Subject: Linear axis for our gantry robots

We build gantry robots for handling and assembly. We need a linear axis module, a beam with a driven carriage, to carry a vertical axis. We expect to take 200 a year and want to pay no more than €3,000 each.

The carriage needs 650 mm of travel between its end stops and 4,300 N of thrust. It must move 120 kg at 30 m/s² and reach 3.5 m/s. It also has to carry 7,860 N, sideways or vertically. In a separate load case, the overhung vertical axis puts 2,000 N m on it about the direction of travel.

The module may be at most 1,350 mm long, 290 mm wide and 175 mm high, and weigh 55 kg. It will rest on two supports 900 mm apart and may sag 0.3 mm between them under the 7,860 N. Our frames differ, so we must be able to clamp the beam anywhere along its underside.

The vertical axis bolts on with M8 screws in three rows 68.5 mm apart, at 115, 140 and 165 mm either side of the carriage's middle. Two 8 mm pins, 150 mm apart on the middle row, locate it.

We fit the servo motor and gearbox. The gearbox has an 80 h7 pilot up to 6 mm long, four M8 screws on a 100 mm square, and a 22 mm shaft that reaches 40 mm past its mounting face. Other gearboxes come with an adapter that has a 100 mm centring recess. We must be able to change a gearbox without dismantling the axis.

The robots run two shifts in dry halls at 10 to 40 °C, with no coolant or chips. We want 30,000 km of travel before any bearing, guide or drive element is replaced. Switches, cables and guards are ours.

# The design

**What the moves ask for**

The thrust comes first. The payload is 120 kg, and I allow about 15 kg for the carriage, pulleys and belt. That makes 135 kg × 30 m/s² = 4,050 N, so 250 N of the 4,300 N is left for friction. Moving mass is therefore tight.

A ball screw of 25 mm lead would have to turn at 3.5 / 0.025 × 60 = 8,400 rpm, too fast for a screw over a metre long. With a rack, the motor and gearbox ride on the carriage, and 250 N accelerates only 8 kg more. A linear motor does not suit the price. A toothed belt with a fixed motor does the job.

I choose a 10 mm pitch polyurethane belt, 50 mm wide, with steel cords. Its two rows of slanted teeth centre it, so the pulleys need no flanges. A pulley of 28 teeth moves the carriage 280 mm a turn, so 3.5 m/s is 750 rpm. Its pitch radius is 44.6 mm, and full thrust needs 4,300 × 0.0446 = 192 N m from the customer's gearbox.

The belt needs pretension. With the carriage at the drive end, the short strand takes about 95% of any change in thrust. When the carriage is driven away from the drive, that strand loses 4.1 kN. I therefore tension each strand to 4.3 kN for full thrust, so that it never goes slack. In the other direction it rises to 8.4 kN.

**Where the rails go**

Two size 25 ball rails carry the carriage. Both could lie on top of a 200 mm beam, 150 mm apart. The overhung 2,000 N m would then load each of the four blocks with 2,000 / 0.15 / 2 = 6.7 kN. I put one rail on top and the other on the side face, which makes the lever about 192 mm and the load 5.2 kN. The price is an L-shaped carriage with two side plates, and the width grows to 260 mm, within the 290 mm allowed.

The beam is a 100 × 200 mm extrusion in 6063-T6, 1,060 mm long. A solid aluminium bar 60 mm high would sag 0.47 mm over the 900 mm span and weigh 34 kg. I estimate the hollow section's second moment at 792 cm⁴. That gives 7,860 × 900³ / (48 × 70,000 × 7.92 × 10⁶) = 0.22 mm. A welded steel tube could be stiff enough, but it has no clamping slots and would need pads for the rails. At 212 m a year a die is reasonable, and it gives twelve slots and a chamber for the return strand at no machining cost.

Both rail seats are milled in one clamping. The top rail is the master and lies against one flank of its seat. The side seat is 24 mm wide for a 23 mm rail, so that rail can be set from the running carriage.

The carriage plate is 6061-T6, 370 mm long to hold the customer's screw pattern and the blocks. Its 1.85 litres of metal weigh 5.0 kg; in steel they would weigh 14.5 kg. The axis would then exceed 55 kg, and the 120 kg payload would need about 4,340 N.

**Getting the carriage past the idler**

The beam's length is 650 mm of travel, 370 mm of carriage and two 20 mm buffers. The drive head adds 120 mm and the end plates 30 mm, which makes 1,210 mm.

A second head for the idler would add another 120 mm and one more bored housing. Instead the idler sits in a pocket milled into the beam's end, under a low housing. At the end of travel the carriage passes 115 mm over this housing, with 1 mm above its cover and 2 mm on each side. The belt clamp must stay clear of it, so it starts at the carriage's drive end and stops 55 mm short.

The idler turns on two double-row bearings on a fixed 20 mm axle, held in a steel fork. Two M8 screws through the end plate draw the fork back, with 5 mm of adjustment each way, and two set screws lock it. At the far end of travel the idler's strands gain about a third of the thrust, so each pulls about 5.75 kN and the axle carries about 11.5 kN. With 19 mm from bearing centre to cheek centre, bending is 5,750 × 19 / 785 = 139 MPa, well below C45's yield of about 305 MPa.

**The drive head**

The housing is milled from solid 6061-T6; 200 a year does not call for casting patterns. Both 95 mm bearing seats are bored in one pass, and the 87.4 mm sprocket passes through them. The register for the gearbox flange is cut in the same set-up, so the gearbox is centred on the bearings.

The sprockets are bought finish-bored, because cutting slanted teeth here would cost more. The drive sprocket is keyed and pressed to a C45 hub. The key carries 192 / 0.0325 = 5.9 kN on 74 mm², or 80 MPa, about a quarter of that yield. A locking bush rated at 300 N m grips the gearbox shaft. To change a gearbox, the customer takes off the blank cover opposite and reaches the bush's screws.

**A belt joint closed in the open**

Both belt ends lie in one toothed aluminium bar, 200 mm long. The end from the drive has twelve teeth in it: 8.4 kN / 12 = 700 N each. The other end has eight, at 5.75 kN / 8 = 720 N.

If the joint were closed against the carriage, the fitter would have to hold the belt blind. So the bar first stands on the beam on its own feet. The belt ends are laid in from above, and a 4 mm laser-cut pad is screwed over them. The carriage plate is then lowered over four pins, and twelve M6 screws draw the bar up 4 mm.

**Order of assembly**

The nut strips, rails and blocks go on first, then the tensioner with its housing and end plate. The drive head is built on its end plate and screwed to the beam, because the beam covers the lower head screws. Then come the clamp, belt, pad, side plates and carriage plate. The carriage plate is screwed to the top blocks before the side plates are tightened to 22 N m. The side rail is tightened beside the moving carriage. Tensioning and the idler cover come last. There are no cables or hoses in the unit.

**Against the brief**

- Travel: met, 650 mm between buffers.
- End stops: missed, as the rubber buffers cannot stop the loaded carriage from 3.5 m/s.
- Size: met with the rubber buffers, 1,210 × 260 × 158 mm; the length is to be checked with the crush tubes.
- Mass: met with the rubber buffers, 47.5 kg; to be checked with the crush tubes and the longer beam.
- Thrust and 120 kg at 30 m/s²: the sums above hold for key, bush and axle. The supplier must confirm the belt at 8.4 kN, so to be tested.
- 3.5 m/s: to be tested.
- 7,860 N and 2,000 N m: to be tested against the guide supplier's ratings. In the moment case each side plate's 5.2 kN acts 41 mm from its outer edge and its three screws sit 13 mm from it, so a screw sees 5.2 × 41 / 13 / 3 = 5.5 kN, against 22 / (0.2 × 0.008) = 13.8 kN of preload.
- Sag: estimated at 0.22 mm, to be tested.
- Clamping anywhere: met, with nuts that turn into the underside slots through their mouths, as the end plates close the slots' ends.
- Load pattern, gearbox fit and gearbox change: met. The plate has M8 threads at 115, 140 and 165 mm in rows 68.5 mm apart, and 8 H7 holes 150 mm apart. The head has an 80 H7 bore with 7 mm of room for the pilot, M8 threads on a 100 mm square, a 100 h7 spigot and a 22 mm bush within the shaft's 40 mm, released from the cover's side.
- 30,000 km: met for the pulley bearings. Even at a constant peak load of (8.4 + 4.1) / 2 = 6.3 kN, each drive bearing's rated life is (30.7 / 6.3)³ × 280 = 32,000 km, and each idler bearing's is (30 / 5.75)³ × 280 = 40,000 km. Guides and belt are to be tested. Under a constant 5.2 kN a block would need a rating of 5.2 × (30,000 / 50)^⅓ = 44 kN, more than I can expect of size 25, so the guides' life must first be worked out for the real duty, and larger blocks fitted if it falls short.
- Dry halls: met. The belt and rails are open, with only the blocks' wipers and the bearings' seals, so the axis does not suit chips.
- 10 to 40 °C: not shown. The beam expands more than the belt's steel cords, and only 0.2 kN keeps the short strand from going slack, so the tension at both temperatures has to be worked out from the belt's stiffness.
- €3,000: not costed; quotes for 200 a year are needed before release. The extrusion, bought sprockets, single bored head and laser-cut pad serve it.

The buffers are the weak spot. A 130 kg mass at 3.5 m/s carries about 800 J, far too much for two small rubber buffers, so the customer's switches and drive must stop the carriage first. At the idler end the plate also covers only 63% of each buffer's face. Because a failed switch or drive could let the load break loose near people, steel crush tubes that the carriage meets squarely, sized for the 800 J, the energy of the spinning motor and its 4.3 kN over the crushed length, must replace the rubber buffers at both ends before release. Their length and the strength of the end plates and their screws have still to be worked out, and the axis may grow by no more than the 140 mm left under the limit. The model does not have the crush tubes yet: it still shows the rubber buffers and the 1,060 mm beam. The clamp's grooves depend on the exact tooth form, so I check them against the belt supplier's drawing before the first bar is milled.

design.py (build123d, millimetres) builds the pieces and their assembly, and ends with product, the parts list, where each made piece names the folder of its shop programs. Its other words: bodies: what moves as one, the first standing still; joins: how the copies of a body hold; joints: a tree, each at 0 in the pose drawn; flexible: thin and springy; stops: copies that meet at the end of a range; couples: gears, screws, belts and cables; order: each copy with the way it comes from, and how far; show: about six seconds of the product at work; stands: false if it is held, hung or bolted down; mounted: what a wall, door or bench holds; part_of: the larger machine; in_place: wound, tied or threaded where it sits; carries: the load of its use; yearly: how many are made in a year; spec: the ratings, loads, sizes and flows of such a product; tools: tool points with their payload; tolerances: datums, sizes and fits that matter, by piece. Part 1 of 2:

FILE: design.py
"""Belt-driven linear axis: a 100 x 200 beam, two size 25 ball rails at 90 degrees, an L-shaped carriage."""
from functools import cache
from math import cos, degrees, pi, radians, sin, tan

from build123d import *


# Screws and dowels. Screws are class 8.8, in rails and blocks 12.9, and go in with medium thread locker.
PITCH = {4: 0.7, 5: 0.8, 6: 1, 8: 1.25}
TAP_DRILL = {4: 3.3, 5: 4.2, 6: 5, 8: 6.8}
CLEARANCE = {4: 4.5, 5: 5.5, 6: 6.6, 8: 9}
COUNTERBORE = {5: (9.5, 5.5), 6: (11, 6.5), 8: (14.5, 8.5)}  # diameter, depth
COUNTERSINK = {4: 9, 5: 11.2, 8: 16}  # ISO 10642; M8 to DIN 7991
CAP_HEAD = {5: (8.5, 4), 6: (10, 5), 8: (13, 6)}  # ISO 4762: diameter, key
TAP_ROOM = 3  # drilled beyond a blind thread
REAM_ROOM = 1  # drilled beyond a reamed seat
REAM_STOCK = 0.2
LEAD_IN = 0.5
DOWEL_D, DOWEL_L = 6, 16
DOWEL_SEAT, DOWEL_SOCKET = 8, 9  # depths on the pressed and the sliding side
DOWEL_FIT = 0.02
DOWEL_TIGHT, DOWEL_FREE = DOWEL_D - DOWEL_FIT, DOWEL_D + DOWEL_FIT
DOWEL_SLOT_L, DOWEL_SLOT_W = 8, DOWEL_D + 0.05  # an end plate's second socket, which takes up the scatter of the dowels' distance

# Beam
BEAM_L, BEAM_W, BEAM_H, BEAM_R = 1060, 200, 100, 2
GRID = 50
INNER_SLOT_Y, OUTER_SLOT_Y = GRID / 2, 1.5 * GRID
SLOT_MOUTH, SLOT_W = 10.6, 22.5
SLOT_LIP, SLOT_SIDE, SLOT_DEPTH = 5, 9.5, 14.5
SKIN, SIDE_SKIN, SLOT_WALL, WEB, CORE_BOSS, CHAMBER_R = 7, 4, 4, 4, 8.5, 2
RETURN_W, RETURN_H = 73, 29  # the chamber of the return strand
CORE_HOLES = [(y, z) for y in (-OUTER_SLOT_Y, OUTER_SLOT_Y) for z in (-GRID / 2, GRID / 2)]
BEAM_DOWELS = [(-93, -43), (93, -43)]
CORE_THREAD = 22
NUT_WINDOW_L, NUT_WINDOW_W, NUT_WINDOW_R = 30, 18, 4.5
POCKET_X, POCKET_W, POCKET_R, LEDGE_Z = 936, 74, 8.5, 68.5  # guides the tension slider
WELL_X, WELL_W = 938, 56  # lets the idler into the return chamber

# Size 25 profile rails and blocks
RAIL_L, RAIL_W, RAIL_H = BEAM_L - 2, 23, 22
RAIL_FOOT, RAIL_WAIST, RAIL_CROWN, RACE_R = 5.5, 16, 19, 4
RAIL_NECK, RAIL_RIDGE = (9, 13), (17, 19)
RAIL_PITCH, RAIL_HOLES, RAIL_HOLE_D, RAIL_SINK = 60, 18, 7, 9
SIDE_RAIL_Z = BEAM_H / 2 + GRID / 2
RAIL_SEAT_W, RAIL_SEAT = RAIL_W + 0.5, 1.5  # milled; the top rail is the master, pushed against the flank nearer the beam's middle
SIDE_SEAT_W = RAIL_W + 1  # clear on both sides, as the side rail is set from the master
STRIP_W, STRIP_T = 18, 6
BLOCK_L, BLOCK_BODY_L, BLOCK_W, BLOCK_H, BLOCK_LIFT = 104.6, 78.6, 48, 40, 5.5
BLOCK_CAP_W, BLOCK_CAP_H, WIPER_L, TANK_L, BLOCK_PLAY = 47, 36, 4.5, 10.5, 0.04
BLOCK_HOLES = [(x, y) for x in (-25, 25) for y in (-17.5, 17.5)]
BLOCK_THREAD = 8
BLOCK_TOP = BLOCK_H - RAIL_SEAT  # over the beam's face
NIPPLE_H, NIPPLE_THREAD, NIPPLE_PROUD = 30, 5, 2.5
ELBOW_W, ELBOW_H, ELBOW_ARM, ELBOW_NECK, ELBOW_HEAD = 9, 13, 14, 4.5, 6.5  # DIN 71412 C
ELBOW_DIP = 10  # a slim grease gun passes between rail and carriage

# Belt and sprockets: the 10M helical-offset profile (Eagle 10M), both from the belt's maker
BELT_W, BELT_PITCH, BELT_TEETH = 50, 10, 241
HELIX, BELT_ROW_GAP = 30, 0.4  # the two rows of teeth meet at 120 degrees
SLANT = tan(radians(HELIX))
BELT_BACK, BELT_TOOTH_H, BELT_TOOTH_W = 2.3, 3.7, 5.9  # round-topped teeth, their width taken along the belt
PULLEY_TEETH, PULLEY_D, PULLEY_W = 28, 87.4, 51
LEAD = PULLEY_TEETH * BELT_PITCH
PITCH_R, TRAVEL_A_DEGREE = LEAD / (2 * pi), LEAD / 360
TOOTH_CENTRE_R = PULLEY_D / 2 - BELT_TOOTH_H + BELT_TOOTH_W / 2  # the middle of a seated tooth's round top
TOOTH_PLAY, PULLEY_TIP_R = 0.15, 0.8
GROOVE_R = BELT_TOOTH_W / 2 + TOOTH_PLAY
PULLEY_BORE = 65  # H7
KEY_W, KEY_H, KEY_L, KEY_SEAT = 8, 5, 45, 3  # DIN 6885-3, a small size for the hollow hub
KEYWAY_W, KEYWAY_TOP = KEY_W + 0.02, 34.7  # 8 H9

# End plates and buffers
END_T, END_H, SHOULDER_ANGLE, SHOULDER_R = 15, 148, 25, 15
SHOULDER_Y = BEAM_W / 2 - (END_H - BEAM_H) * tan(radians(SHOULDER_ANGLE))
BELT_SLOT_W, BELT_SLOT_H, BELT_SLOT_R, BELT_SLOT_Z = 58, 14, 4.5, 43
BUFFER_D, BUFFER_L, BUFFER_STUD, BUFFER_THREAD, BUFFER_DRILL = 25, 20, 8, 10, 12
BUFFER_Z = END_H - BUFFER_D / 2
DRIVE_BUFFER_Y, IDLER_BUFFER_Y = 45, 60

# Drive head
HEAD, HEAD_W, HEAD_R = 120, 90, 10
HEAD_PLATE_T, HEAD_SEAM = 5, 0.4
DRIVE_X, AXIS_Z = -END_T - HEAD / 2, END_H - HEAD / 2
GEARBOX_HOLES = [(x, y) for x in (-50, 50) for y in (-50, 50)]
GEARBOX_THREAD, GEARBOX_DRILL = 16, 18
SPIGOT_D, SPIGOT_H = 100, 2  # 100 h7, centres a gearbox adapter with a recess
FLANGE_HOLES = [(x, y) for x in (-30, 30) for y in (-50, 50)]
FLANGE_THREAD = 13
FLANGE_BORE = 80  # H7, centres a gearbox by its own pilot of 80 h7, up to 6 long
GEARBOX_FACE, GEARBOX_SHAFT_L = HEAD_W / 2 + HEAD_PLATE_T + SPIGOT_H, 40  # the least reach of its shaft past the spigot's face
HEAD_SCREWS = [(y, z) for y in (-36.5, 36.5) for z in (-34, 34)]
HEAD_DOWELS = [(-36.5, -18), (36.5, 18)]
HEAD_THREAD = 16
CHAMBER_D, CHAMBER_W, MOUTH_H, MOUTH_R = 100, 54, 98, 6.5
DRIVE_BEARING = (60, 95, 18)  # 6012, with clearance C4 because the locking bush swells the hub
HOUSING_BORE = DRIVE_BEARING[1] - 0.01  # seat 95 K7, as aluminium loosens when warm
END_FLOAT = 0.15  # between each outer ring and its plate
COLLAR_D, COLLAR_L = 69, 1.5  # the hub's collar, and the spacer on the sprocket's other side
DRIVE_BEARING_Y = PULLEY_W / 2 + COLLAR_L
HUB_END = DRIVE_BEARING_Y + DRIVE_BEARING[2]
REGISTER_D, REGISTER_L, PILOT_L = 100, 3.3, 3  # in each face of the housing, H7 on the gearbox's side
FLANGE_PILOT_D = REGISTER_D - 0.02  # 100 h7: centres the gearbox on the bearings
COVER_PILOT_D = REGISTER_D - 0.2  # an easy fit, as nothing is centred on the cover
PILOT_BORE, PILOT_LEAD_IN = DRIVE_BEARING[1] + 1, 0.3  # clear of the outer ring, which the housing alone carries
RECESS_D, RECESS_H = 88, 1.2  # keeps each plate off the seal and the inner ring
JOURNAL_D, HUB_D, HUB_BORE = DRIVE_BEARING[0] + 0.01, PULLEY_BORE + 0.04, 47  # 60 k5, 65 p6, 47 H7
HUB_LEAD_D, HUB_LEAD_L = PULLEY_BORE - 0.1, 9  # the sprocket slides here until it is on the key
HUB_RELIEF, HUB_RELIEF_W = 0.3, 2  # at each ground shoulder
BUSH_BORE, BUSH_L, BUSH_CIRCLE, BUSH_SCREWS, BUSH_SLIT = 22, 20, 34.5, 8, 1.5
BUSH_Y = GEARBOX_FACE - GEARBOX_SHAFT_L + 2 * LEAD_IN + BUSH_L / 2  # the shaft passes right through it
HUB_CLIP = (49.5, 1.75, 1.85)  # DIN 472 for 47: groove diameter, thickness, groove width
HUB_CLIP_Y = BUSH_Y + BUSH_L / 2  # the bush is pushed up to it from the cover's side, and tightened there

# Idler and tensioner
CENTRES = (BELT_TEETH - PULLEY_TEETH) * BELT_PITCH / 2
IDLER_X = DRIVE_X + CENTRES
IDLER_BEARING = (30, 62, 23.8)  # 3206
IDLER_BORE = IDLER_BEARING[1] - 0.02  # 62 N7, as the outer rings turn under the load
IDLER_CLIP = (65, 2, 2.15)  # DIN 472 for 62, between the outer rings: groove diameter, thickness, groove width
IDLER_STACK_Y = IDLER_CLIP[1] / 2 + IDLER_BEARING[2]
IDLER_SPACER_D, IDLER_SPACER_L = 38, 2.2  # its flange
SHANK_D, SHANK_L = IDLER_BEARING[0] - 0.01, IDLER_STACK_Y  # 30 g6; the two shanks meet, so nothing pinches the bearings
SPACER_PLAY = 0.1
SLIDER_PLAY, SLIDER_R, FORK_R = 0.4, 2, 8.5
RELIEF_L, RELIEF_H = 108, 5  # in the idler housing, which holds the slider down
SLIDER_W, SLIDER_NOSE, SLIDER_BASE, SLIDER_BACK = POCKET_W - SLIDER_PLAY, 20, 52, 65  # 5 of take-up each way
SLIDER_UNDER, SLIDER_OVER = AXIS_Z - LEDGE_Z, BEAM_H + RELIEF_H - SLIDER_PLAY - AXIS_Z
FORK_W = 2 * (IDLER_STACK_Y + IDLER_SPACER_L + SPACER_PLAY)
AXLE_HOLE = 20  # H7 in the slider
AXLE_D, AXLE_L, SHANK_BORE = AXLE_HOLE - 0.01, 73, AXLE_HOLE + 0.02  # 20 g6, and G7 in the spacers
AXLE_SCREW_Y, AXLE_SCREW_L, AXLE_FLAT_W, AXLE_FLAT = 32, 10, 6, 9
TENSION_Y, LOCK_Y, LOCK_L = 14, 28, 16
HOOD_L, HOOD_W, HOOD_H, HOOD_R = 135, 82, 33, 2
HOOD_X = BEAM_L - HOOD_L / 2
HOOD_INSIDE, SILL_H = 60, 16
SILL_L, HOOD_BACK, HOOD_INSIDE_R = 13, 12, 6.5
SILL_SCREW_X = (SILL_L - HOOD_L) / 2
HOOD_SCREW_Y, HOOD_SCREW_Z = 18, 19
LID_T, LID_CHANNEL_W, LID_CHANNEL_H, LID_THREAD = 4, 54, 2, 10
LID_HOLES = [(x, y) for x in (-50, 0, 50) for y in (-35.5, 35.5)]
SLOT_NUT_L, SLOT_NUT_END, SLOT_NUT_NECK, SLOT_NUT_RISE = 28, 5.5, 10, 4.5

# Carriage
PLATE_L, PLATE_FAR, PLATE_NEAR, PLATE_T, PLATE_Z, PLATE_CHAMFER = 370, 105, -155, 24, 133, 1
CARRIAGE_X = BUFFER_L + PLATE_L / 2
STROKE = BEAM_L - 2 * BUFFER_L - PLATE_L
NOTCH_L, NOTCH_W, NOTCH_R = 160, 50, 5.5
LAND_W, LAND_H, LAND_PITCH = 38, 1, 76
LOAD_FACE = PLATE_T + LAND_H
LOAD_ROW, LOAD_ENDS, LOAD_MIDDLE = 68.5, (115, 140, 165), 25
LOAD_HOLES_17 = [(s * x, LOAD_ROW) for s in (-1, 1) for x in LOAD_ENDS] + [(-x, 0) for x in LOAD_ENDS]
LOAD_HOLES_20 = [(x, 0) for x in LOAD_ENDS]
LOAD_HOLES_25 = [(s * x, -LOAD_ROW) for s in (-1, 1) for x in (*LOAD_ENDS, LOAD_MIDDLE)] + [(s * LOAD_MIDDLE, LOAD_ROW) for s in (-1, 1)]
LOAD_THREAD = 17
LOCATOR_D, LOCATOR_DEPTH, LOCATOR_X = 8, 15, 75  # 8 H7
LOAD_KEY_L, LOAD_KEY_W, LOAD_KEY_DEPTH = 50, 10, 5
CHANNEL_W, CHANNEL_H = 86, 5
TOP_BLOCK_X = 115
SEAT_X, SEAT_W, SEAT_R = 40, 49, 8.5
SEAT_EDGE, SEAT_H = OUTER_SLOT_Y + BLOCK_W / 2, BEAM_H + BLOCK_TOP - PLATE_Z
STRIKER_T = 8  # closes the seat at the idler end, where a buffer meets it
SEATS = [(-PLATE_L / 2 - SEAT_R - 1, -SEAT_X), (SEAT_X, PLATE_L / 2 - STRIKER_T)]
TOP_BLOCK_HOLES = [(s * TOP_BLOCK_X + x, OUTER_SLOT_Y + y) for s in (-1, 1) for x, y in BLOCK_HOLES]
BLOCK_GRIP = 9.5
FLAG_X, FLAG_Z, FLAG_THREAD = 15, 12, 12  # for a switch flag
SIDE_L, SIDE_T, SIDE_H = (PLATE_L - NOTCH_L) / 2, 30, 88
SIDE_X = (PLATE_L - SIDE_L) / 2
SIDE_WEB, SIDE_LIP = -PLATE_NEAR - BEAM_W / 2 - BLOCK_TOP, 25
SIDE_TOP = PLATE_Z - SIDE_RAIL_Z
REBATE_W = BLOCK_W + 2
SIDE_SCREWS, SIDE_SCREW_IN, SIDE_THREAD = (-40, 0, 40), 13, 17
SIDE_DOWELS = (-20, 20)
SIDE_SLOT_W = DOWEL_D + 0.2  # their sockets are slots across the beam, so each side plate settles on its block
SIDE_HOLES = [(s * SIDE_X + x, PLATE_NEAR + SIDE_SCREW_IN) for s in (-1, 1) for x in SIDE_SCREWS]
SIDE_DOWEL_HOLES = [(s * SIDE_X + x, PLATE_NEAR + SIDE_SCREW_IN) for s in (-1, 1) for x in SIDE_DOWELS]

# Belt clamp, measured from the middle of its twelve screws
CLAMP_X = -95
CLAMP_TEETH = (12, 8)  # of the belt's end from the drive, which takes the higher pull, and of that from the idler
CLAMP_FROM, CLAMP_L = -PLATE_L / 2 - CLAMP_X, sum(CLAMP_TEETH) * BELT_PITCH
CLAMP_MIDDLE = CLAMP_FROM + CLAMP_L / 2
CLAMP_W, CLAMP_T, CLAMP_R = 84, 30, 2
CLAMP_ARCH_W, CLAMP_ARCH_H = 54, 10  # leaves two feet, on which it stands on the beam while the belt is laid in
CLAMP_ROW = 34.5
CLAMP_SCREWS = [(side * x, row * CLAMP_ROW) for side in (-1, 1) for x in (25, 55, 82.5) for row in (-1, 1)]
CLAMP_PINS = [(x, row * CLAMP_ROW) for x in (-40, 40) for row in (-1, 1)]
CLAMP_THREAD = 16
CLAMP_PIN_D, CLAMP_PIN_L, CLAMP_PIN_SUNK = 5, 30, 0.5
CLAMP_PIN_SEAT, CLAMP_PIN_FREE = CLAMP_PIN_D - DOWEL_FIT, CLAMP_PIN_D + DOWEL_FIT  # the pins stay in the clamp
CLAMP_PIN_MOUTH = 7  # lead-in under the carriage plate
CLAMP_SQUEEZE = 0.4  # of the belt's back, more than its thickness strays
CLAMP_BED_W, CLAMP_BED = BELT_W + 1, BELT_BACK - CLAMP_SQUEEZE
CLAMP_GROOVE_W = round(2 * GROOVE_R * cos(radians(HELIX)), 1)  # the sprocket's groove, square to the tooth
CLAMP_GROOVE_H, CLAMP_GROOVE_R, CLAMP_GROOVE_L = BELT_BACK + BELT_TOOTH_H + TOOTH_PLAY, 2.5, 36
PAD_T = 4
PAD_SCREWS = [(x, row * CLAMP_ROW) for x in (-69, 10, 100) for row in (-1, 1)]  # hold the joint shut until the carriage is on
PAD_THREAD, PAD_SCREW_SUNK = 11, 0.5
CLAMP_Z = PLATE_Z + CHANNEL_H - PAD_T
CLAMP_PIN_DEPTH = CLAMP_PIN_L + CLAMP_PIN_SUNK - (PLATE_Z + PLATE_T - CLAMP_Z)

UPWARD = (Align.CENTER, Align.CENTER, Align.MIN)
DOWNWARD = (Align.CENTER, Align.CENTER, Align.MAX)


# Features that several pieces share. Each hole has its mouth at the origin and runs toward -z.

def stepped_hole(d, depth, pilot_d, pilot_depth):
    with BuildPart(mode=Mode.PRIVATE) as hole:
        Cylinder(d / 2, depth, align=DOWNWARD)
        Cylinder(pilot_d / 2, pilot_depth, align=DOWNWARD)
    return hole.part


def tapped_hole(d, depth, drilled=None):
    return stepped_hole(d, depth, TAP_DRILL[d], drilled or depth + TAP_ROOM)


def ream_drill(d):
    return round(d - REAM_STOCK, 1)


def reamed_hole(d, depth):
    return stepped_hole(d, depth, ream_drill(d), depth + REAM_ROOM)


def screw_hole(d, through, sunk=None):
    return stepped_hole(COUNTERBORE[d][0], sunk or COUNTERBORE[d][1], CLEARANCE[d], through)


def both_sides(half):
    """An outline that is symmetric about the second axis."""
    return [*half, *[(-u, v) for u, v in reversed(half)]]


def ring_groove(d, depth, width):
    """Round a shaft of that diameter, standing on z = 0."""
    with BuildPart(mode=Mode.PRIVATE) as groove:
        Cylinder(d / 2 + depth, width, align=UPWARD)
        Hole(d / 2 - depth)
    return groove.part


# Beam and guides

def slot_places():
    """The mouths of the twelve slots, with y pointing into the metal."""
    rows = (-OUTER_SLOT_Y, -INNER_SLOT_Y, INNER_SLOT_Y, OUTER_SLOT_Y)
    half = [Location((y, -BEAM_H / 2)) for y in rows] + [Location((BEAM_W / 2, z), 90) for z in (-GRID / 2, GRID / 2)]
    return half + [Rot(0, 0, 180) * place for place in half]


@cache
def beam_section():
    with BuildSketch(mode=Mode.PRIVATE) as slot:
        Polygon(*both_sides([(SLOT_MOUTH / 2, 0), (SLOT_MOUTH / 2, SLOT_LIP), (SLOT_W / 2, SLOT_LIP), (SLOT_W / 2, SLOT_SIDE),
                             (SLOT_W / 2 - SLOT_DEPTH + SLOT_SIDE, SLOT_DEPTH)]), align=None)
    with BuildSketch(mode=Mode.PRIVATE) as slot_wall:
        add(slot.sketch)
        offset(amount=SLOT_WALL, kind=Kind.INTERSECTION)
    with BuildSketch(mode=Mode.PRIVATE) as chambers:
        Rectangle(BEAM_W - 2 * SIDE_SKIN, BEAM_H - 2 * SKIN)
        with Locations(*slot_places()):
            add(slot_wall.sketch, mode=Mode.SUBTRACT)
        with GridLocations(BEAM_W, BEAM_H, 2, 2):
            Rectangle(GRID + 2 * CORE_BOSS, GRID + 2 * CORE_BOSS, mode=Mode.SUBTRACT)
        with GridLocations(RETURN_W + WEB, 0, 2, 1):
            Rectangle(WEB, BEAM_H, mode=Mode.SUBTRACT)
        with GridLocations(0, RETURN_H + WEB, 1, 2):
            Rectangle(RETURN_W, WEB, mode=Mode.SUBTRACT)
        for amount in (-CHAMBER_R, 2 * CHAMBER_R, -CHAMBER_R):  # rounds every corner for the die
            offset(amount=amount)
    with BuildSketch(mode=Mode.PRIVATE) as section:
        RectangleRounded(BEAM_W, BEAM_H, BEAM_R)
        with Locations(*slot_places()):
            add(slot.sketch, mode=Mode.SUBTRACT)
        add(chambers.sketch, mode=Mode.SUBTRACT)
        with Locations(*CORE_HOLES):
            Circle(TAP_DRILL[8] / 2, mode=Mode.SUBTRACT)
    return section.sketch


def make_beam():
    """Along x from the drive end, about the middle of the section."""
    with BuildPart() as beam:
        with BuildSketch(Plane.YZ):
            add(beam_section())
        extrude(amount=BEAM_L)
        for start, width, floor in ((POCKET_X, POCKET_W, LEDGE_Z - BEAM_H / 2), (WELL_X, WELL_W, 0)):
            with BuildSketch(Plane.XY.offset(floor)):
                with Locations((BEAM_L, 0)):
                    RectangleRounded(2 * (BEAM_L - start), width, POCKET_R)
            extrude(amount=BEAM_H, mode=Mode.SUBTRACT)
        with BuildSketch(Plane.YZ):  # rail seats
            with Locations((OUTER_SLOT_Y - RAIL_W / 2, BEAM_H / 2)):
                Rectangle(RAIL_SEAT_W, 2 * RAIL_SEAT, align=(Align.MIN, Align.CENTER))
            with Locations((-BEAM_W / 2, GRID / 2)):
                Rectangle(2 * RAIL_SEAT, SIDE_SEAT_W)
        extrude(amount=BEAM_L, mode=Mode.SUBTRACT)
        with BuildSketch(Plane.XZ.offset(BEAM_W / 2)):  # slot nuts go in here once the end plates are on
            with Locations((BEAM_L / 2, -GRID / 2)):
                RectangleRounded(NUT_WINDOW_L, NUT_WINDOW_W, NUT_WINDOW_R)
        extrude(amount=-SLOT_SIDE, mode=Mode.SUBTRACT)
        for x, turn in ((0, -90), (BEAM_L, 90)):
            with Locations(*[Location((x, y, z), (0, turn, 0)) for y, z in CORE_HOLES]):
                Hole(8 / 2, CORE_THREAD)
            with Locations(*[Location((x, y, z), (0, turn, 0)) for y, z in BEAM_DOWELS]):
                Hole(DOWEL_TIGHT / 2, DOWEL_SEAT)
    return beam.part


def make_nut_strip():
    with BuildPart() as strip:
        Box(RAIL_L, STRIP_W, STRIP_T, align=DOWNWARD)
        with GridLocations(RAIL_PITCH, 0, RAIL_HOLES, 1):
            Hole(6 / 2)
    return strip.part


def rail_section(play=0):
    ridge, waist, top = RAIL_W / 2 + play, RAIL_WAIST / 2 + play, RAIL_H + play
    with BuildSketch(mode=Mode.PRIVATE) as section:
        with BuildLine():
            Polyline((0, 0), (ridge, 0), (ridge, RAIL_FOOT), (waist, RAIL_NECK[0]), (waist, RAIL_NECK[1]))
            RadiusArc((waist, RAIL_NECK[1]), (ridge, RAIL_RIDGE[0] - play), RACE_R)
            Line((ridge, RAIL_RIDGE[0] - play), (ridge, RAIL_RIDGE[1] + play))
            RadiusArc((ridge, RAIL_RIDGE[1] + play), (RAIL_CROWN / 2 + play, top), RACE_R)
            Line((RAIL_CROWN / 2 + play, top), (0, top))
            mirror(about=Plane.YZ)
        make_face()
    return section.sketch


def make_rail():
    with BuildPart() as rail:
        with BuildSketch(Plane.YZ):
            add(rail_section())
        extrude(amount=RAIL_L / 2, both=True)
        with Locations((0, 0, RAIL_H)), GridLocations(RAIL_PITCH, 0, RAIL_HOLES, 1):
            CounterBoreHole(RAIL_HOLE_D / 2, COUNTERBORE[6][0] / 2, RAIL_SINK)
    return rail.part


def make_ball_block():
    """Steel body, two return caps, and a wiper plate with the oil tank at +x; z = 0 is the rail's seat."""
    cap = (BLOCK_L - BLOCK_BODY_L) / 2
    with BuildPart() as block:
        with Locations((0, 0, BLOCK_LIFT)):
            Box(BLOCK_BODY_L, BLOCK_W, BLOCK_H - BLOCK_LIFT, align=UPWARD)
        chamfer(block.edges().filter_by(Axis.X), LEAD_IN)
        for start, length, inset in ((-BLOCK_L / 2, cap, 0), (BLOCK_BODY_L / 2, cap, 0), (BLOCK_L / 2, WIPER_L, 0.3), (BLOCK_L / 2 + WIPER_L, TANK_L, 0)):
            with BuildSketch(Plane.YZ.offset(start)):
                with Locations((0, (BLOCK_CAP_H + BLOCK_LIFT + 1) / 2)):
                    RectangleRounded(BLOCK_CAP_W - 2 * inset, BLOCK_CAP_H - BLOCK_LIFT - 1 - 2 * inset, 1)
            extrude(amount=length)
        with BuildSketch(Plane.YZ):
            add(rail_section(BLOCK_PLAY))
        extrude(amount=BLOCK_L, both=True, mode=Mode.SUBTRACT)
        with Locations((BLOCK_L / 2 + WIPER_L + TANK_L / 2, 0)):
            Box(TANK_L, RAIL_W + 1, RAIL_H + 1, align=UPWARD, mode=Mode.SUBTRACT)
        with Locations(*[(x, y, BLOCK_H) for x, y in BLOCK_HOLES]):
            Hole(6 / 2, BLOCK_THREAD)
        with Locations(Location((-BLOCK_L / 2, 0, NIPPLE_H), (0, -90, 0))):
            Hole(6 / 2, NIPPLE_THREAD + 2)
    return block.part


def make_grease_nipple():
    """Funnel type, with a hexagon socket."""
    with BuildPart() as nipple:
        Cylinder(6 / 2, NIPPLE_THREAD, align=DOWNWARD)
        Cylinder(7 / 2, NIPPLE_PROUD, align=UPWARD)
        chamfer(nipple.edges().sort_by(Axis.Z)[-1], LEAD_IN)
        with BuildSketch(Plane.XY.offset(NIPPLE_PROUD)):
            RegularPolygon(3 / 2, 6, major_radius=False)
        extrude(amount=-3, mode=Mode.SUBTRACT)
    return nipple.part


def make_elbow_nipple():
    """For the block whose grease port faces the carriage's middle; the head points along x."""
    with BuildPart() as nipple:
        Cylinder(6 / 2, NIPPLE_THREAD, align=DOWNWARD)
        Box(ELBOW_W, ELBOW_W, ELBOW_H, align=UPWARD)
        with Locations(Location((0, 0, ELBOW_H - ELBOW_W / 2), (0, 90, 0))):
            Cylinder(ELBOW_NECK / 2, ELBOW_ARM, align=UPWARD)
            with Locations((0, 0, ELBOW_ARM)):
                Cylinder(ELBOW_HEAD / 2, ELBOW_HEAD / 2, align=DOWNWARD)
        chamfer(nipple.edges().sort_by(Axis.X)[-1], 3 * LEAD_IN)
    return nipple.part


# End plates: x across the beam, y up from its underside, z along it.

def end_plate(outer_z, buffer_y):
    """outer_z: the face that looks away from the beam, 0 or END_T."""
    outward, inward = ((0, 0, 0), (180, 0, 0)) if outer_z else ((180, 0, 0), (0, 0, 0))
    with BuildPart(mode=Mode.PRIVATE) as plate:
        with BuildSketch() as outline:
            Polygon(*both_sides([(BEAM_W / 2, 0), (BEAM_W / 2, BEAM_H), (SHOULDER_Y, END_H)]), align=None)
            fillet(outline.vertices().group_by(Axis.Y)[-1], SHOULDER_R)
        extrude(amount=END_T)
        with Locations(*[Location((y, BEAM_H / 2 + z, outer_z), outward) for y, z in CORE_HOLES]):
            add(screw_hole(8, END_T), mode=Mode.SUBTRACT)
        socket, slot = (Location((y, BEAM_H / 2 + z, END_T - outer_z), inward) for y, z in BEAM_DOWELS)
        with Locations(socket):
            add(reamed_hole(DOWEL_FREE, DOWEL_SOCKET), mode=Mode.SUBTRACT)
        with BuildSketch(slot):
            SlotOverall(DOWEL_SLOT_L, DOWEL_SLOT_W)
        extrude(amount=-DOWEL_SOCKET, mode=Mode.SUBTRACT)
        with Locations(*[Location((y, BUFFER_Z, END_T - outer_z), inward) for y in (-buffer_y, buffer_y)]):
            add(tapped_hole(6, BUFFER_THREAD, BUFFER_DRILL), mode=Mode.SUBTRACT)
    return plate.part


def make_drive_end_plate():
    with BuildPart() as plate:
        add(end_plate(0, DRIVE_BUFFER_Y))
        with BuildSketch():
            with Locations((0, AXIS_Z - BELT_SLOT_Z), (0, AXIS_Z + BELT_SLOT_Z)):
                RectangleRounded(BELT_SLOT_W, BELT_SLOT_H, BELT_SLOT_R)
        extrude(amount=END_T, mode=Mode.SUBTRACT)
        with Locations(*[(y, AXIS_Z + z, END_T) for y, z in HEAD_SCREWS]):
            add(screw_hole(8, END_T), mode=Mode.SUBTRACT)
        with Locations(*[Location((y, AXIS_Z + z, 0), (180, 0, 0)) for y, z in HEAD_DOWELS]):
            add(reamed_hole(DOWEL_FREE, DOWEL_SOCKET), mode=Mode.SUBTRACT)
    return plate.part


def make_idler_end_plate():
    with BuildPart() as plate:
        add(end_plate(END_T, IDLER_BUFFER_Y))
        with Locations((0, AXIS_Z, END_T)):
            with GridLocations(2 * TENSION_Y, 0, 2, 1):
                add(screw_hole(8, END_T), mode=Mode.SUBTRACT)
            with GridLocations(2 * LOCK_Y, 0, 2, 1):
                Hole(6 / 2)
        with Locations((0, BEAM_H + HOOD_SCREW_Z, END_T)), GridLocations(2 * HOOD_SCREW_Y, 0, 2, 1):
            add(screw_hole(6, END_T), mode=Mode.SUBTRACT)
    return plate.part


# Drive head

def head_outline(seam=0):
    """About the pulley's axis, with the end plate toward +x."""
    with BuildSketch(mode=Mode.PRIVATE) as outline:
        with Locations((-seam / 2, 0)):
            Rectangle(HEAD - seam, HEAD)
        fillet(outline.vertices().group_by(Axis.X)[0], HEAD_R)
    return outline.sketch


def make_drive_housing():
    """z along the pulley's axis toward the blank cover, y up."""
    with BuildPart() as housing:
        extrude(head_outline(), amount=HEAD_W / 2, both=True)
        cover_face, flange_face = Pos(0, 0, HEAD_W / 2), Location((0, 0, -HEAD_W / 2), (180, 0, 0))
        with Locations(cover_face, flange_face):
            CounterBoreHole(HOUSING_BORE / 2, REGISTER_D / 2, REGISTER_L, HEAD_W / 2)
        mouths = [rims.sort_by(Axis.Z)[k] for rims in housing.edges().filter_by(GeomType.CIRCLE).group_by(SortBy.RADIUS)[-2:] for k in (0, -1)]
        chamfer(mouths, LEAD_IN)
        Cylinder(CHAMBER_D / 2, CHAMBER_W, mode=Mode.SUBTRACT)
        with BuildSketch(Plane.YZ):
            RectangleRounded(MOUTH_H, CHAMBER_W, MOUTH_R)
        extrude(amount=HEAD / 2, mode=Mode.SUBTRACT)
        with Locations(cover_face, flange_face), Locations(*GEARBOX_HOLES):
            add(tapped_hole(8, GEARBOX_THREAD, GEARBOX_DRILL), mode=Mode.SUBTRACT)
        with Locations(flange_face), Locations(*FLANGE_HOLES):
            add(tapped_hole(5, FLANGE_THREAD), mode=Mode.SUBTRACT)
        with Locations(*[Location((HEAD / 2, z, -y), (0, 90, 0)) for y, z in HEAD_SCREWS]):
            add(tapped_hole(8, HEAD_THREAD), mode=Mode.SUBTRACT)
        with Locations(*[Location((HEAD / 2, z, -y), (0, 90, 0)) for y, z in HEAD_DOWELS]):
            add(reamed_hole(DOWEL_TIGHT, DOWEL_SEAT), mode=Mode.SUBTRACT)
    return housing.part


def head_plate(pilot_d, holes, screw):
    """Lies on z = 0; its pilot goes into the housing's register, and the face within stops the bearing's outer ring."""
    with BuildPart(mode=Mode.PRIVATE) as plate:
        extrude(head_outline(HEAD_SEAM), amount=HEAD_PLATE_T)
        Cylinder(pilot_d / 2, PILOT_L, align=DOWNWARD)
        chamfer(plate.edges().sort_by(Axis.Z)[0], LEAD_IN)
        with Locations((0, 0, -PILOT_L)):
            Cylinder(PILOT_BORE / 2, PILOT_L + END_FLOAT, align=UPWARD, mode=Mode.SUBTRACT)
            Cylinder(RECESS_D / 2, PILOT_L + RECESS_H, align=UPWARD, mode=Mode.SUBTRACT)
        chamfer(plate.edges().group_by(Axis.Z)[0].sort_by(SortBy.RADIUS)[0], PILOT_LEAD_IN)
        with Locations(*[(x, y, HEAD_PLATE_T) for x, y in holes]):
            CounterSinkHole(CLEARANCE[screw] / 2, COUNTERSINK[screw] / 2, counter_sink_angle=90)
    return plate.part


def make_head_cover():
    with BuildPart() as cover:
        add(head_plate(COVER_PILOT_D, GEARBOX_HOLES, 8))
    return cover.part


def make_gearbox_flange():
    with BuildPart() as flange:
        add(head_plate(FLANGE_PILOT_D, FLANGE_HOLES, 5))
        with Locations((0, 0, HEAD_PLATE_T)):
            Cylinder(SPIGOT_D / 2, SPIGOT_H, align=UPWARD)
        chamfer(flange.edges().sort_by(Axis.Z)[-1], LEAD_IN)
        with Locations((0, 0, HEAD_PLATE_T + SPIGOT_H)):
            CounterSinkHole(FLANGE_BORE / 2, FLANGE_BORE / 2 + LEAD_IN, counter_sink_angle=90)
        with Locations(*GEARBOX_HOLES):
            Hole(CLEARANCE[8] / 2)
    return flange.part


# Pulleys and belt

def polar(radius, angle):
    return radius * cos(radians(angle)), radius * sin(radians(angle))


@cache
def toothed_wheel():
    """z = 0 is the belt's middle. There, on +x, the upper row has a groove and the lower row a tooth."""
    with BuildSketch(mode=Mode.PRIVATE) as teeth:
        Circle(PULLEY_D / 2)
        with PolarLocations(TOOTH_CENTRE_R, PULLEY_TEETH):
            Circle(GROOVE_R, mode=Mode.SUBTRACT)
        fillet(teeth.vertices(), PULLEY_TIP_R)
    start, width, twist = BELT_ROW_GAP / 2, (PULLEY_W - BELT_ROW_GAP) / 2, degrees(SLANT / PITCH_R)
    with BuildPart(mode=Mode.PRIVATE) as wheel:
        Cylinder(TOOTH_CENTRE_R - GROOVE_R - BELT_ROW_GAP, BELT_ROW_GAP)
        for side in (-1, 1):
            section = Location((0, 0, side * start), start * twist + (side < 0) * 180 / PULLEY_TEETH) * teeth.face()
            add(Solid.extrude_linear_with_rotation(section, (0, 0, side * start), (0, 0, side * width), side * width * twist))
    return wheel.part


def sprocket(bore):
    with BuildPart(mode=Mode.PRIVATE) as wheel:
        add(toothed_wheel())
        with Locations((0, 0, PULLEY_W / 2), Location((0, 0, -PULLEY_W / 2), (180, 0, 0))):
            CounterSinkHole(bore / 2, bore / 2 + LEAD_IN, PULLEY_W / 2, 90)
    return wheel.part


def make_drive_sprocket():
    with BuildPart() as wheel:
        add(sprocket(PULLEY_BORE))
        with BuildSketch(Plane.YZ):  # keyway, with a lead-in at each end
            flank, end = KEYWAY_W / 2, PULLEY_W / 2
            Polygon(*both_sides([(flank + LEAD_IN, -end), (flank, 2 * LEAD_IN - end), (flank, end - 2 * LEAD_IN), (flank + LEAD_IN, end)]), align=None)
        extrude(amount=KEYWAY_TOP, mode=Mode.SUBTRACT)
    return wheel.part


def make_idler_sprocket():
    with BuildPart() as wheel:
        add(sprocket(IDLER_BORE))
        Cylinder(IDLER_CLIP[0] / 2, IDLER_CLIP[2], mode=Mode.SUBTRACT)
    return wheel.part


def make_key():
    """Along z, standing on x = 0."""
    with BuildPart(mode=Mode.PRIVATE) as key:
        with BuildSketch(Plane.YZ):
            SlotOverall(KEY_L, KEY_W, rotation=90)
        extrude(amount=KEY_H)
    return key.part


def make_pulley_hub():
    """z = 0 is the belt's middle; the collar is on the gearbox's side. Each bearing goes on from its own end."""
    edge = PULLEY_W / 2
    with BuildPart() as hub:
        Cylinder(JOURNAL_D / 2, 2 * HUB_END)
        chamfer(hub.edges().filter_by(GeomType.CIRCLE), LEAD_IN)
        Cylinder(HUB_LEAD_D / 2, PULLEY_W)
        chamfer(hub.edges().filter_by(GeomType.CIRCLE).group_by(SortBy.RADIUS)[-1].sort_by(Axis.Z)[0], LEAD_IN)
        with Locations((0, 0, edge)):
            Cylinder(HUB_D / 2, PULLEY_W - HUB_LEAD_L, align=DOWNWARD)
            Cylinder(COLLAR_D / 2, COLLAR_L, align=UPWARD)
        for d, z in ((JOURNAL_D, -edge - HUB_RELIEF_W), (HUB_D, edge - HUB_RELIEF_W), (JOURNAL_D, DRIVE_BEARING_Y)):
            with Locations((0, 0, z)):
                add(ring_groove(d, HUB_RELIEF, HUB_RELIEF_W), mode=Mode.SUBTRACT)
        with Locations((0, 0, HUB_END), Location((0, 0, -HUB_END), (180, 0, 0))):
            CounterSinkHole(HUB_BORE / 2, HUB_BORE / 2 + LEAD_IN, HUB_END, 90)
        with Locations((0, 0, HUB_CLIP_Y)):
            Cylinder(HUB_CLIP[0] / 2, HUB_CLIP[2], align=UPWARD, mode=Mode.SUBTRACT)
        with Locations((PULLEY_BORE / 2 - KEY_SEAT, 0)):
            add(make_key(), mode=Mode.SUBTRACT)
    return hub.part


def make_pulley_spacer():
    with BuildPart() as spacer:
        Cylinder(COLLAR_D / 2, COLLAR_L, align=UPWARD)
        Hole((DRIVE_BEARING[0] + SPACER_PLAY) / 2)
    return spacer.part


def make_idler_spacer():
    """The flange stands on z = 0. The shank keeps it centred in its bearing until the axle goes through."""
    with BuildPart() as spacer:
        Cylinder(IDLER_SPACER_D / 2, IDLER_SPACER_L, align=UPWARD)
        Cylinder(SHANK_D / 2, SHANK_L, align=DOWNWARD)
        Hole(SHANK_BORE / 2)
        ends = spacer.edges().filter_by(GeomType.CIRCLE).group_by(Axis.Z)
        chamfer(ends[0] + ends[-1], LEAD_IN)
    return spacer.part


def make_idler_axle():
    """Along z; the flats for the set screws face -x."""
    with BuildPart() as axle:
        Cylinder(AXLE_D / 2, AXLE_L)
        chamfer(axle.edges().filter_by(GeomType.CIRCLE), LEAD_IN)
        with Locations((-AXLE_FLAT, 0, -AXLE_SCREW_Y), (-AXLE_FLAT, 0, AXLE_SCREW_Y)):
            Box(AXLE_D, AXLE_D, AXLE_FLAT_W, align=(Align.MAX, Align.CENTER, Align.CENTER), mode=Mode.SUBTRACT)
    return axle.part


def on_belt(run, y, radius):
    """A point of the belt. run: along the cords from the top of the drive pulley; radius: as it would be on a pulley."""
    lower, run = divmod(run % (BELT_TEETH * BELT_PITCH), CENTRES + LEAD / 2)
    wrap = max(run - CENTRES, 0) / PITCH_R
    x, z = min(run, CENTRES) + radius * sin(wrap), radius * cos(wrap)
    return (CENTRES - x, y, -z) if lower else (x, y, z)


def tooth_section(run, y):
    """A round top on two short flanks, which go on into the belt's back."""
    flanks = [on_belt(run + along, y, radius) for along, radius in both_sides([(BELT_TOOTH_W / 2, TOOTH_CENTRE_R), (BELT_TOOTH_W / 2, PITCH_R)])]
    top = Edge.make_three_point_arc(flanks[-1], on_belt(run, y, PULLEY_D / 2 - BELT_TOOTH_H), flanks[0])
    return Wire([*(Edge.make_line(a, b) for a, b in zip(flanks, flanks[1:])), top])


def belt_tooth(run, side):
    """One slanted tooth, from the belt's middle to its edge on that side. On a pulley it winds."""
    steps = 1 if run % (CENTRES + LEAD / 2) + BELT_W / 2 * SLANT < CENTRES else 3
    places = [(BELT_ROW_GAP + (BELT_W - BELT_ROW_GAP) * k / steps) / 2 for k in range(steps + 1)]
    return Solid.make_loft([tooth_section(run + y * SLANT, side * y) for y in places])


def make_belt():
    """About the drive pulley's axis. Two rows of teeth, half a pitch apart; the ends butt in the clamp."""
    with BuildPart() as belt:
        with BuildSketch(Plane.XZ):
            with Locations((CENTRES / 2, 0)):
                SlotCenterToCenter(CENTRES, PULLEY_D + 2 * BELT_BACK)
                SlotCenterToCenter(CENTRES, PULLEY_D, mode=Mode.SUBTRACT)
        extrude(amount=BELT_W / 2, both=True)
        add([belt_tooth(BELT_PITCH * (k + (side < 0) / 2), side) for k in range(BELT_TEETH) for side in (-1, 1)], clean=False)
    return belt.part


# Tensioner and idler housing

def make_tension_slider():
    """About the idler's axis; the fork opens toward the drive."""
    with BuildPart() as slider:
        with BuildSketch(Plane.XY.offset(-SLIDER_UNDER)):
            with Locations(((SLIDER_BACK - SLIDER_NOSE) / 2, 0)):
                RectangleRounded(SLIDER_BACK + SLIDER_NOSE, SLIDER_W, SLIDER_R)
            RectangleRounded(2 * SLIDER_BASE, FORK_W, FORK_R, mode=Mode.SUBTRACT)
        extrude(amount=SLIDER_UNDER + SLIDER_OVER)
        chamfer(slider.edges().filter_by(Axis.Z).group_by(Axis.X)[0].sort_by(Axis.Y)[1:3], 2 * LEAD_IN)
        Cylinder(AXLE_HOLE / 2, SLIDER_W, rotation=(90, 0, 0), mode=Mode.SUBTRACT)
        with GridLocations(0, 2 * AXLE_SCREW_Y, 1, 2):
            Cylinder(5 / 2, SLIDER_UNDER, align=DOWNWARD, mode=Mode.SUBTRACT)
        with Locations(*[Location((SLIDER_BACK, y, 0), (0, 90, 0)) for y in (-TENSION_Y, TENSION_Y)]):
            Hole(8 / 2, SLIDER_BACK - SLIDER_BASE)
    return slider.part


def make_idler_housing():
    """Stands on the beam; the belt enters over the sill at -x."""
    with BuildPart() as hood:
        with BuildSketch():
            RectangleRounded(HOOD_L, HOOD_W, HOOD_R)
        extrude(amount=HOOD_H)
        for floor, length in ((0, HOOD_L - HOOD_BACK - SILL_L), (SILL_H, HOOD_L)):
            with BuildSketch(Plane.XY.offset(floor)):
                with Locations((HOOD_L / 2 - HOOD_BACK - length / 2, 0)):
                    RectangleRounded(length, HOOD_INSIDE, HOOD_INSIDE_R)
            extrude(amount=HOOD_H, mode=Mode.SUBTRACT)
        with BuildSketch():
            with Locations((HOOD_L / 2, 0)):
                RectangleRounded(2 * RELIEF_L, POCKET_W, HOOD_INSIDE_R)
        extrude(amount=RELIEF_H, mode=Mode.SUBTRACT)
        with Locations((SILL_SCREW_X, 0, SILL_H)), GridLocations(0, GRID, 1, 2):
            add(screw_hole(5, SILL_H), mode=Mode.SUBTRACT)
        with Locations(*[(x, y, HOOD_H) for x, y in LID_HOLES]):
            add(tapped_hole(4, LID_THREAD), mode=Mode.SUBTRACT)
        with Locations(*[Location((HOOD_L / 2, y, HOOD_SCREW_Z), (0, 90, 0)) for y in (-HOOD_SCREW_Y, HOOD_SCREW_Y)]):
            Hole(6 / 2, HOOD_BACK)
    return hood.part


def make_idler_cover():
    with BuildPart() as lid:
        Box(HOOD_L, HOOD_W, LID_T, align=UPWARD)
        Box(HOOD_L, LID_CHANNEL_W, LID_CHANNEL_H, align=UPWARD, mode=Mode.SUBTRACT)
        with Locations(*[(x, y, LID_T) for x, y in LID_HOLES]):
            CounterSinkHole(CLEARANCE[4] / 2, COUNTERSINK[4] / 2, counter_sink_angle=90)
    return lid.part


def make_slot_nut():
    """About its thread; the shoulders at z = 0 bear under the slot's lips."""
    with BuildPart() as nut:
        with BuildSketch(Plane.YZ.offset(SLOT_NUT_END)):
            Polygon(*both_sides([(STRIP_W / 2, -STRIP_T), (STRIP_W / 2, 0), (SLOT_NUT_NECK / 2, 0), (SLOT_NUT_NECK / 2, SLOT_NUT_RISE)]), align=None)
        extrude(amount=-SLOT_NUT_L)
        Hole(5 / 2)
    return nut.part


# Carriage

def plate_outline():
    """Corners with their radii, anticlockwise."""
    x, notch, floor = PLATE_L / 2, NOTCH_L / 2, PLATE_NEAR + NOTCH_W
    return [(x, PLATE_NEAR, 0), (x, PLATE_FAR, 0), (-x, PLATE_FAR, 0), (-x, PLATE_NEAR, 0),
            (-notch, PLATE_NEAR, 0), (-notch, floor, NOTCH_R), (notch, floor, NOTCH_R), (notch, PLATE_NEAR, 0)]


def make_carriage_plate():
    """The underside is z = 0, the belt's middle y = 0."""
    with BuildPart() as plate:
        with Locations((0, (PLATE_FAR + PLATE_NEAR) / 2)):
            Box(PLATE_L, PLATE_FAR - PLATE_NEAR, PLATE_T, align=UPWARD)
        chamfer(plate.edges().filter_by(Axis.X).group_by(Axis.Z)[-1], PLATE_CHAMFER)
        with BuildSketch(Plane.YZ):  # three lands carry the load
            with Locations((0, PLATE_T)), GridLocations(LAND_PITCH, 0, 3, 1):
                Trapezoid(LAND_W + 2 * LAND_H, LAND_H, 45, align=(Align.CENTER, Align.MIN))
        extrude(amount=PLATE_L / 2, both=True)
        with BuildSketch():
            with Locations((0, PLATE_NEAR)):
                RectangleRounded(NOTCH_L, 2 * NOTCH_W, NOTCH_R)
        extrude(amount=LOAD_FACE, mode=Mode.SUBTRACT)
        Box(PLATE_L, CHANNEL_W, CHANNEL_H, align=UPWARD, mode=Mode.SUBTRACT)  # passes over belt and idler cover
        with BuildSketch():  # block seats
            for start, end in SEATS:
                with Locations((start, SEAT_EDGE)):
                    RectangleRounded(end - start, SEAT_W, SEAT_R, align=(Align.MIN, Align.MAX))
        extrude(amount=SEAT_H, mode=Mode.SUBTRACT)
        with BuildSketch(Plane.XY.offset(LOAD_FACE)):  # for a DIN 6885 key
            SlotOverall(LOAD_KEY_L, LOAD_KEY_W)
        extrude(amount=-LOAD_KEY_DEPTH, mode=Mode.SUBTRACT)
        with Locations((0, 0, LOAD_FACE)):
            with Locations(*LOAD_HOLES_20, *LOAD_HOLES_25):
                Hole(8 / 2)
            with Locations(*LOAD_HOLES_17):
                add(tapped_hole(8, LOAD_THREAD, LOAD_FACE), mode=Mode.SUBTRACT)
            with GridLocations(2 * LOCATOR_X, 0, 2, 1):
                add(reamed_hole(LOCATOR_D, LOCATOR_DEPTH), mode=Mode.SUBTRACT)
            with Locations(*TOP_BLOCK_HOLES):
                add(screw_hole(6, LOAD_FACE, LOAD_FACE - SEAT_H - BLOCK_GRIP), mode=Mode.SUBTRACT)
        with Locations((0, 0, PLATE_T)):
            with Locations(*SIDE_HOLES):
                add(screw_hole(8, PLATE_T), mode=Mode.SUBTRACT)
            with Locations((CLAMP_X, 0)), Locations(*CLAMP_SCREWS):
                add(screw_hole(6, PLATE_T), mode=Mode.SUBTRACT)
        with Locations(Location((CLAMP_X, 0, CHANNEL_H), (180, 0, 0))), Locations(*CLAMP_PINS):
            CounterSinkHole(CLAMP_PIN_FREE / 2, CLAMP_PIN_MOUTH / 2, counter_sink_angle=90)
        with BuildSketch():  # for the side plates' dowels
            with Locations(*SIDE_DOWEL_HOLES):
                SlotOverall(DOWEL_SLOT_L, SIDE_SLOT_W, rotation=90)
        extrude(amount=DOWEL_SOCKET, mode=Mode.SUBTRACT)
        with Locations(*[Location((x, PLATE_FAR, FLAG_Z), (-90, 0, 0)) for x in (-FLAG_X, FLAG_X)]):
            add(tapped_hole(5, FLAG_THREAD), mode=Mode.SUBTRACT)
    return plate.part

def make_side_plate():
    """The outer face is y = 0, the block's middle z = 0."""
    foot, floor = SIDE_TOP - SIDE_H, BLOCK_W / 2 - REBATE_W
    with BuildPart() as plate:
        with BuildSketch(Plane.YZ):
            Polygon((0, foot), (SIDE_LIP, foot), (SIDE_LIP, floor), (SIDE_WEB, floor), (SIDE_WEB, BLOCK_W / 2),
                    (SIDE_T, BLOCK_W / 2), (SIDE_T, SIDE_TOP), (0, SIDE_TOP), align=None)
        extrude(amount=SIDE_L / 2, both=True)
        with Locations(Plane.XZ), Locations(*BLOCK_HOLES):
            add(screw_hole(6, SIDE_WEB, SIDE_WEB - BLOCK_GRIP), mode=Mode.SUBTRACT)
        with Locations(*[(x, SIDE_SCREW_IN, SIDE_TOP) for x in SIDE_SCREWS]):
            add(tapped_hole(8, SIDE_THREAD), mode=Mode.SUBTRACT)
        with Locations(*[(x, SIDE_SCREW_IN, SIDE_TOP) for x in SIDE_DOWELS]):
            add(reamed_hole(DOWEL_TIGHT, DOWEL_SEAT), mode=Mode.SUBTRACT)
    return plate.part


def clamp_grooves(row):
    """The middle of each groove under one row (-1 or 1) of the belt's teeth."""
    lean = BELT_W / 2 * SLANT
    first = DRIVE_X - CARRIAGE_X - CLAMP_X + lean / 2 + (row < 0) * BELT_PITCH / 2
    places = [first + k * BELT_PITCH for k in range(BELT_TEETH)]
    return [(x, row * BELT_W / 4) for x in places if abs(x - CLAMP_MIDDLE) < (CLAMP_L + lean + BELT_TOOTH_W) / 2]


def clamp_outline():
    with BuildSketch(mode=Mode.PRIVATE) as outline:
        with Locations((CLAMP_MIDDLE, 0)):
            RectangleRounded(CLAMP_L, CLAMP_W, CLAMP_R)
    return outline.sketch


def make_belt_clamp():
    """Holds both ends of the belt; z = 0 is the face that meets the pad."""
    with BuildPart() as groove:
        Box(CLAMP_GROOVE_W, CLAMP_GROOVE_L, 2 * CLAMP_GROOVE_H)
        fillet(groove.edges(), CLAMP_GROOVE_R)
    with BuildPart() as clamp:
        extrude(clamp_outline(), amount=-CLAMP_T)
        with Locations((CLAMP_MIDDLE, 0, -CLAMP_T)):
            Box(CLAMP_L, CLAMP_ARCH_W, CLAMP_ARCH_H, align=UPWARD, mode=Mode.SUBTRACT)
        with Locations((CLAMP_MIDDLE, 0)):
            Box(CLAMP_L, CLAMP_BED_W, CLAMP_BED, align=DOWNWARD, mode=Mode.SUBTRACT)
        for row in (-1, 1):
            with Locations(*[Location(middle, -row * HELIX) for middle in clamp_grooves(row)]):
                add(groove.part, mode=Mode.SUBTRACT)
        with Locations(*CLAMP_SCREWS):
            add(tapped_hole(6, CLAMP_THREAD), mode=Mode.SUBTRACT)
        with Locations(*PAD_SCREWS):
            add(tapped_hole(4, PAD_THREAD), mode=Mode.SUBTRACT)
        with Locations(*CLAMP_PINS):
            add(reamed_hole(CLAMP_PIN_SEAT, CLAMP_PIN_DEPTH), mode=Mode.SUBTRACT)
    return clamp.part


def make_clamp_pad():
    with BuildPart() as pad:
        extrude(clamp_outline(), amount=PAD_T)
        with Locations(*CLAMP_SCREWS):
            Hole(CLEARANCE[6] / 2)
        with Locations(*CLAMP_PINS):
            Hole(CLEARANCE[CLAMP_PIN_D] / 2)
        with Locations((0, 0, PAD_T)), Locations(*PAD_SCREWS):
            CounterSinkHole(CLEARANCE[4] / 2, COUNTERSINK[4] / 2 + PAD_SCREW_SUNK, counter_sink_angle=90)
    return pad.part


# Standard parts

def make_cap_screw(d, length):
    head, key = CAP_HEAD[d]
    with BuildPart() as screw:
        Cylinder(head / 2, d, align=UPWARD)
        Cylinder(d / 2, length, align=DOWNWARD)
        ends = screw.edges().filter_by(GeomType.CIRCLE).sort_by(Axis.Z)
        chamfer([ends[0], ends[-1]], LEAD_IN)
        with BuildSketch(Plane.XY.offset(d)):
            RegularPolygon(key / 2, 6, major_radius=False)
        extrude(amount=-0.55 * d, mode=Mode.SUBTRACT)
    return screw.part


def make_countersunk_screw(d, length, key):
    with BuildPart() as screw:
        Cylinder(d / 2, length, align=DOWNWARD)
        chamfer(screw.edges().sort_by(Axis.Z)[0], LEAD_IN)
        Cone(d / 2, COUNTERSINK[d] / 2, (COUNTERSINK[d] - d) / 2, align=DOWNWARD)
        with BuildSketch():
            RegularPolygon(key / 2, 6, major_radius=False)
        extrude(amount=-0.45 * d, mode=Mode.SUBTRACT)
    return screw.part


def make_set_screw(d, length):
    with BuildPart() as screw:
        Cylinder(d / 2, length, align=DOWNWARD)
        chamfer(screw.edges().sort_by(Axis.Z)[0], LEAD_IN)
        with BuildSketch():
            RegularPolygon(d / 4, 6, major_radius=False)
        extrude(amount=-0.75 * d, mode=Mode.SUBTRACT)
    return screw.part


def make_dowel(d, length, puller=0):
    with BuildPart() as pin:
        Cylinder(d / 2, length, align=UPWARD)
        chamfer(pin.edges().filter_by(GeomType.CIRCLE), d / 10)
        if puller:
            with Locations((0, 0, length)):
                Hole(puller / 2, 2 * puller)
    return pin.part


def make_buffer():
    with BuildPart() as buffer:
        Cylinder(BUFFER_D / 2, BUFFER_L, align=UPWARD)
        fillet(buffer.edges().sort_by(Axis.Z)[-1], LEAD_IN)
        Cylinder(6 / 2, BUFFER_STUD, align=DOWNWARD)
    return buffer.part


def make_inner_ring(bore, outside, width):
    with BuildPart() as ring:
        Cylinder((bore + 0.3 * (outside - bore)) / 2, width, align=UPWARD)
        Hole(bore / 2)
        chamfer(ring.edges().filter_by(GeomType.CIRCLE).group_by(SortBy.RADIUS)[0], LEAD_IN)
    return ring.part


def make_outer_ring(bore, outside, width):
    """With the balls and both seals, which lie below its faces."""
    with BuildPart() as ring:
        Cylinder(outside / 2, width, align=UPWARD)
        chamfer(ring.edges().filter_by(GeomType.CIRCLE), LEAD_IN)
        Hole((bore + 0.3 * (outside - bore)) / 2 + 0.05)
        with Locations((0, 0, 0), (0, 0, width)):
            Cylinder((outside - 0.3 * (outside - bore)) / 2, 1, mode=Mode.SUBTRACT)
    return ring.part


def make_circlip(groove, thickness, width):
    """For a bore. width: how far it stands in from the groove's floor."""
    with BuildPart() as clip:
        with BuildSketch():
            Circle(groove / 2)
            Circle(groove / 2 - width, mode=Mode.SUBTRACT)
            Rectangle(groove, groove / 8, align=(Align.MIN, Align.CENTER), mode=Mode.SUBTRACT)
            with Locations(*[polar((groove - width) / 2, angle) for angle in (-14, 14)]):
                Circle(thickness / 2, mode=Mode.SUBTRACT)
        extrude(amount=thickness)
    return clip.part


def make_locking_bush():
    """Two cones, drawn together by a circle of screws, spread its slit rings between gearbox shaft and hub."""
    with BuildPart() as bush:
        Cylinder(HUB_BORE / 2, BUSH_L)
        Hole(BUSH_BORE / 2)
        chamfer(bush.edges().filter_by(GeomType.CIRCLE), 2 * LEAD_IN)
        Box(HUB_BORE, BUSH_SLIT, BUSH_L, align=(Align.MIN, Align.CENTER, Align.CENTER), mode=Mode.SUBTRACT)
        with BuildSketch(Plane.XY.offset(-BUSH_L / 2)):
            with PolarLocations(BUSH_CIRCLE / 2, BUSH_SCREWS, 180 / BUSH_SCREWS):
                Circle(CAP_HEAD[6][0] / 2)
                RegularPolygon(CAP_HEAD[6][1] / 2, 6, major_radius=False, mode=Mode.SUBTRACT)
        extrude(amount=-6)
    return bush.part


def facing(point, way):
    """A place whose z points that way."""
    return Plane(point, z_dir=way).location


if __name__ == "__main__":
    TO_IDLER, TO_DRIVE, DOWN = (1, 0, 0), (-1, 0, 0), (0, 0, -1)
    about, over = Rot(0, 0, 180), Rot(180, 0, 0)
    top_rail = Pos(BEAM_L / 2, OUTER_SLOT_Y, BEAM_H - RAIL_SEAT)
    side_rail = Location((BEAM_L / 2, RAIL_SEAT - BEAM_W / 2, SIDE_RAIL_Z), (90, 0, 0))
    rails = (top_rail, side_rail)
    along = CARRIAGE_X - BEAM_L / 2
    blocks = [top_rail * Pos(along - TOP_BLOCK_X, 0) * about, top_rail * Pos(along + TOP_BLOCK_X, 0) * about,
              side_rail * Pos(along - SIDE_X, 0), side_rail * Pos(along + SIDE_X, 0) * about]
    grease_port = Plane((-BLOCK_L / 2, 0, NIPPLE_H), x_dir=(0, *polar(-1, ELBOW_DIP)), z_dir=TO_DRIVE).location
    head = Location((DRIVE_X, 0, AXIS_Z), (90, 0, 0))
    cover, flange = head * Pos(0, 0, HEAD_W / 2), head * over * Pos(0, 0, HEAD_W / 2)
    drive = Plane((DRIVE_X, 0, AXIS_Z), x_dir=(0, 0, 1), z_dir=(0, 1, 0)).location
    axle = Pos(CENTRES, 0, 0) * drive
    idler = axle * Rot(0, 0, -360 * (CENTRES % BELT_PITCH) / LEAD)
    hood = Pos(HOOD_X, 0, BEAM_H)
    carriage = Pos(CARRIAGE_X, 0, PLATE_Z)
    clamp = Pos(CARRIAGE_X + CLAMP_X, 0, CLAMP_Z)
    end_grip = END_T - COUNTERBORE[8][1]

    rail, nut_strip, block, nipple = make_rail(), make_nut_strip(), make_ball_block(), make_grease_nipple()
    idler_spacer, slot_nut, side_plate, buffer = make_idler_spacer(), make_slot_nut(), make_side_plate(), make_buffer()
    drive_inner, drive_outer = make_inner_ring(*DRIVE_BEARING), make_outer_ring(*DRIVE_BEARING)
    idler_inner, idler_outer = make_inner_ring(*IDLER_BEARING), make_outer_ring(*IDLER_BEARING)
    dowel, clamp_pin = make_dowel(DOWEL_D, DOWEL_L), make_dowel(CLAMP_PIN_D, CLAMP_PIN_L, 3)
    m5x20, m6x16, m6x20, m6x25, m6x30 = (make_cap_screw(*size) for size in ((5, 20), (6, 16), (6, 20), (6, 25), (6, 30)))
    m8x20, m8x25, m8x30 = (make_cap_screw(8, length) for length in (20, 25, 30))
    sunk_m4, sunk_m5, sunk_m8 = (make_countersunk_screw(*size) for size in ((4, 12, 2.5), (5, 16, 3), (8, 16, 5)))
    lock_screw, axle_screw = make_set_screw(6, LOCK_L), make_set_screw(5, AXLE_SCREW_L)

    assembly = Compound(children=[
        Pos(0, 0, BEAM_H / 2) * make_beam(),  # Beam-1
        *[place * Pos(0, 0, RAIL_SEAT - SLOT_LIP) * nut_strip for place in rails],  # Nut strip
        *[place * rail for place in rails],  # Rail
        *[place * hole * Pos(0, 0, RAIL_H - RAIL_SINK) * m6x25 for place in rails for hole in GridLocations(RAIL_PITCH, 0, RAIL_HOLES, 1)],  # Rail screw
        Plane.YZ.offset(-END_T).location * make_drive_end_plate(),  # Drive end plate-1
        Plane.YZ.offset(BEAM_L).location * make_idler_end_plate(),  # Idler end plate-1
        *[facing((x, y, BEAM_H / 2 + z), way) * m8x25 for x, way in ((-end_grip, TO_DRIVE), (BEAM_L + end_grip, TO_IDLER)) for y, z in CORE_HOLES],  # End plate screw
        *[facing((x - DOWEL_SEAT, y, BEAM_H / 2 + z), TO_IDLER) * dowel for x in (0, BEAM_L) for y, z in BEAM_DOWELS],  # Beam dowel
        *[facing((x, s * y, BUFFER_Z), way) * buffer for x, y, way in ((0, DRIVE_BUFFER_Y, TO_IDLER), (BEAM_L, IDLER_BUFFER_Y, TO_DRIVE)) for s in (-1, 1)],  # Buffer

        head * make_drive_housing(),  # Drive housing-1
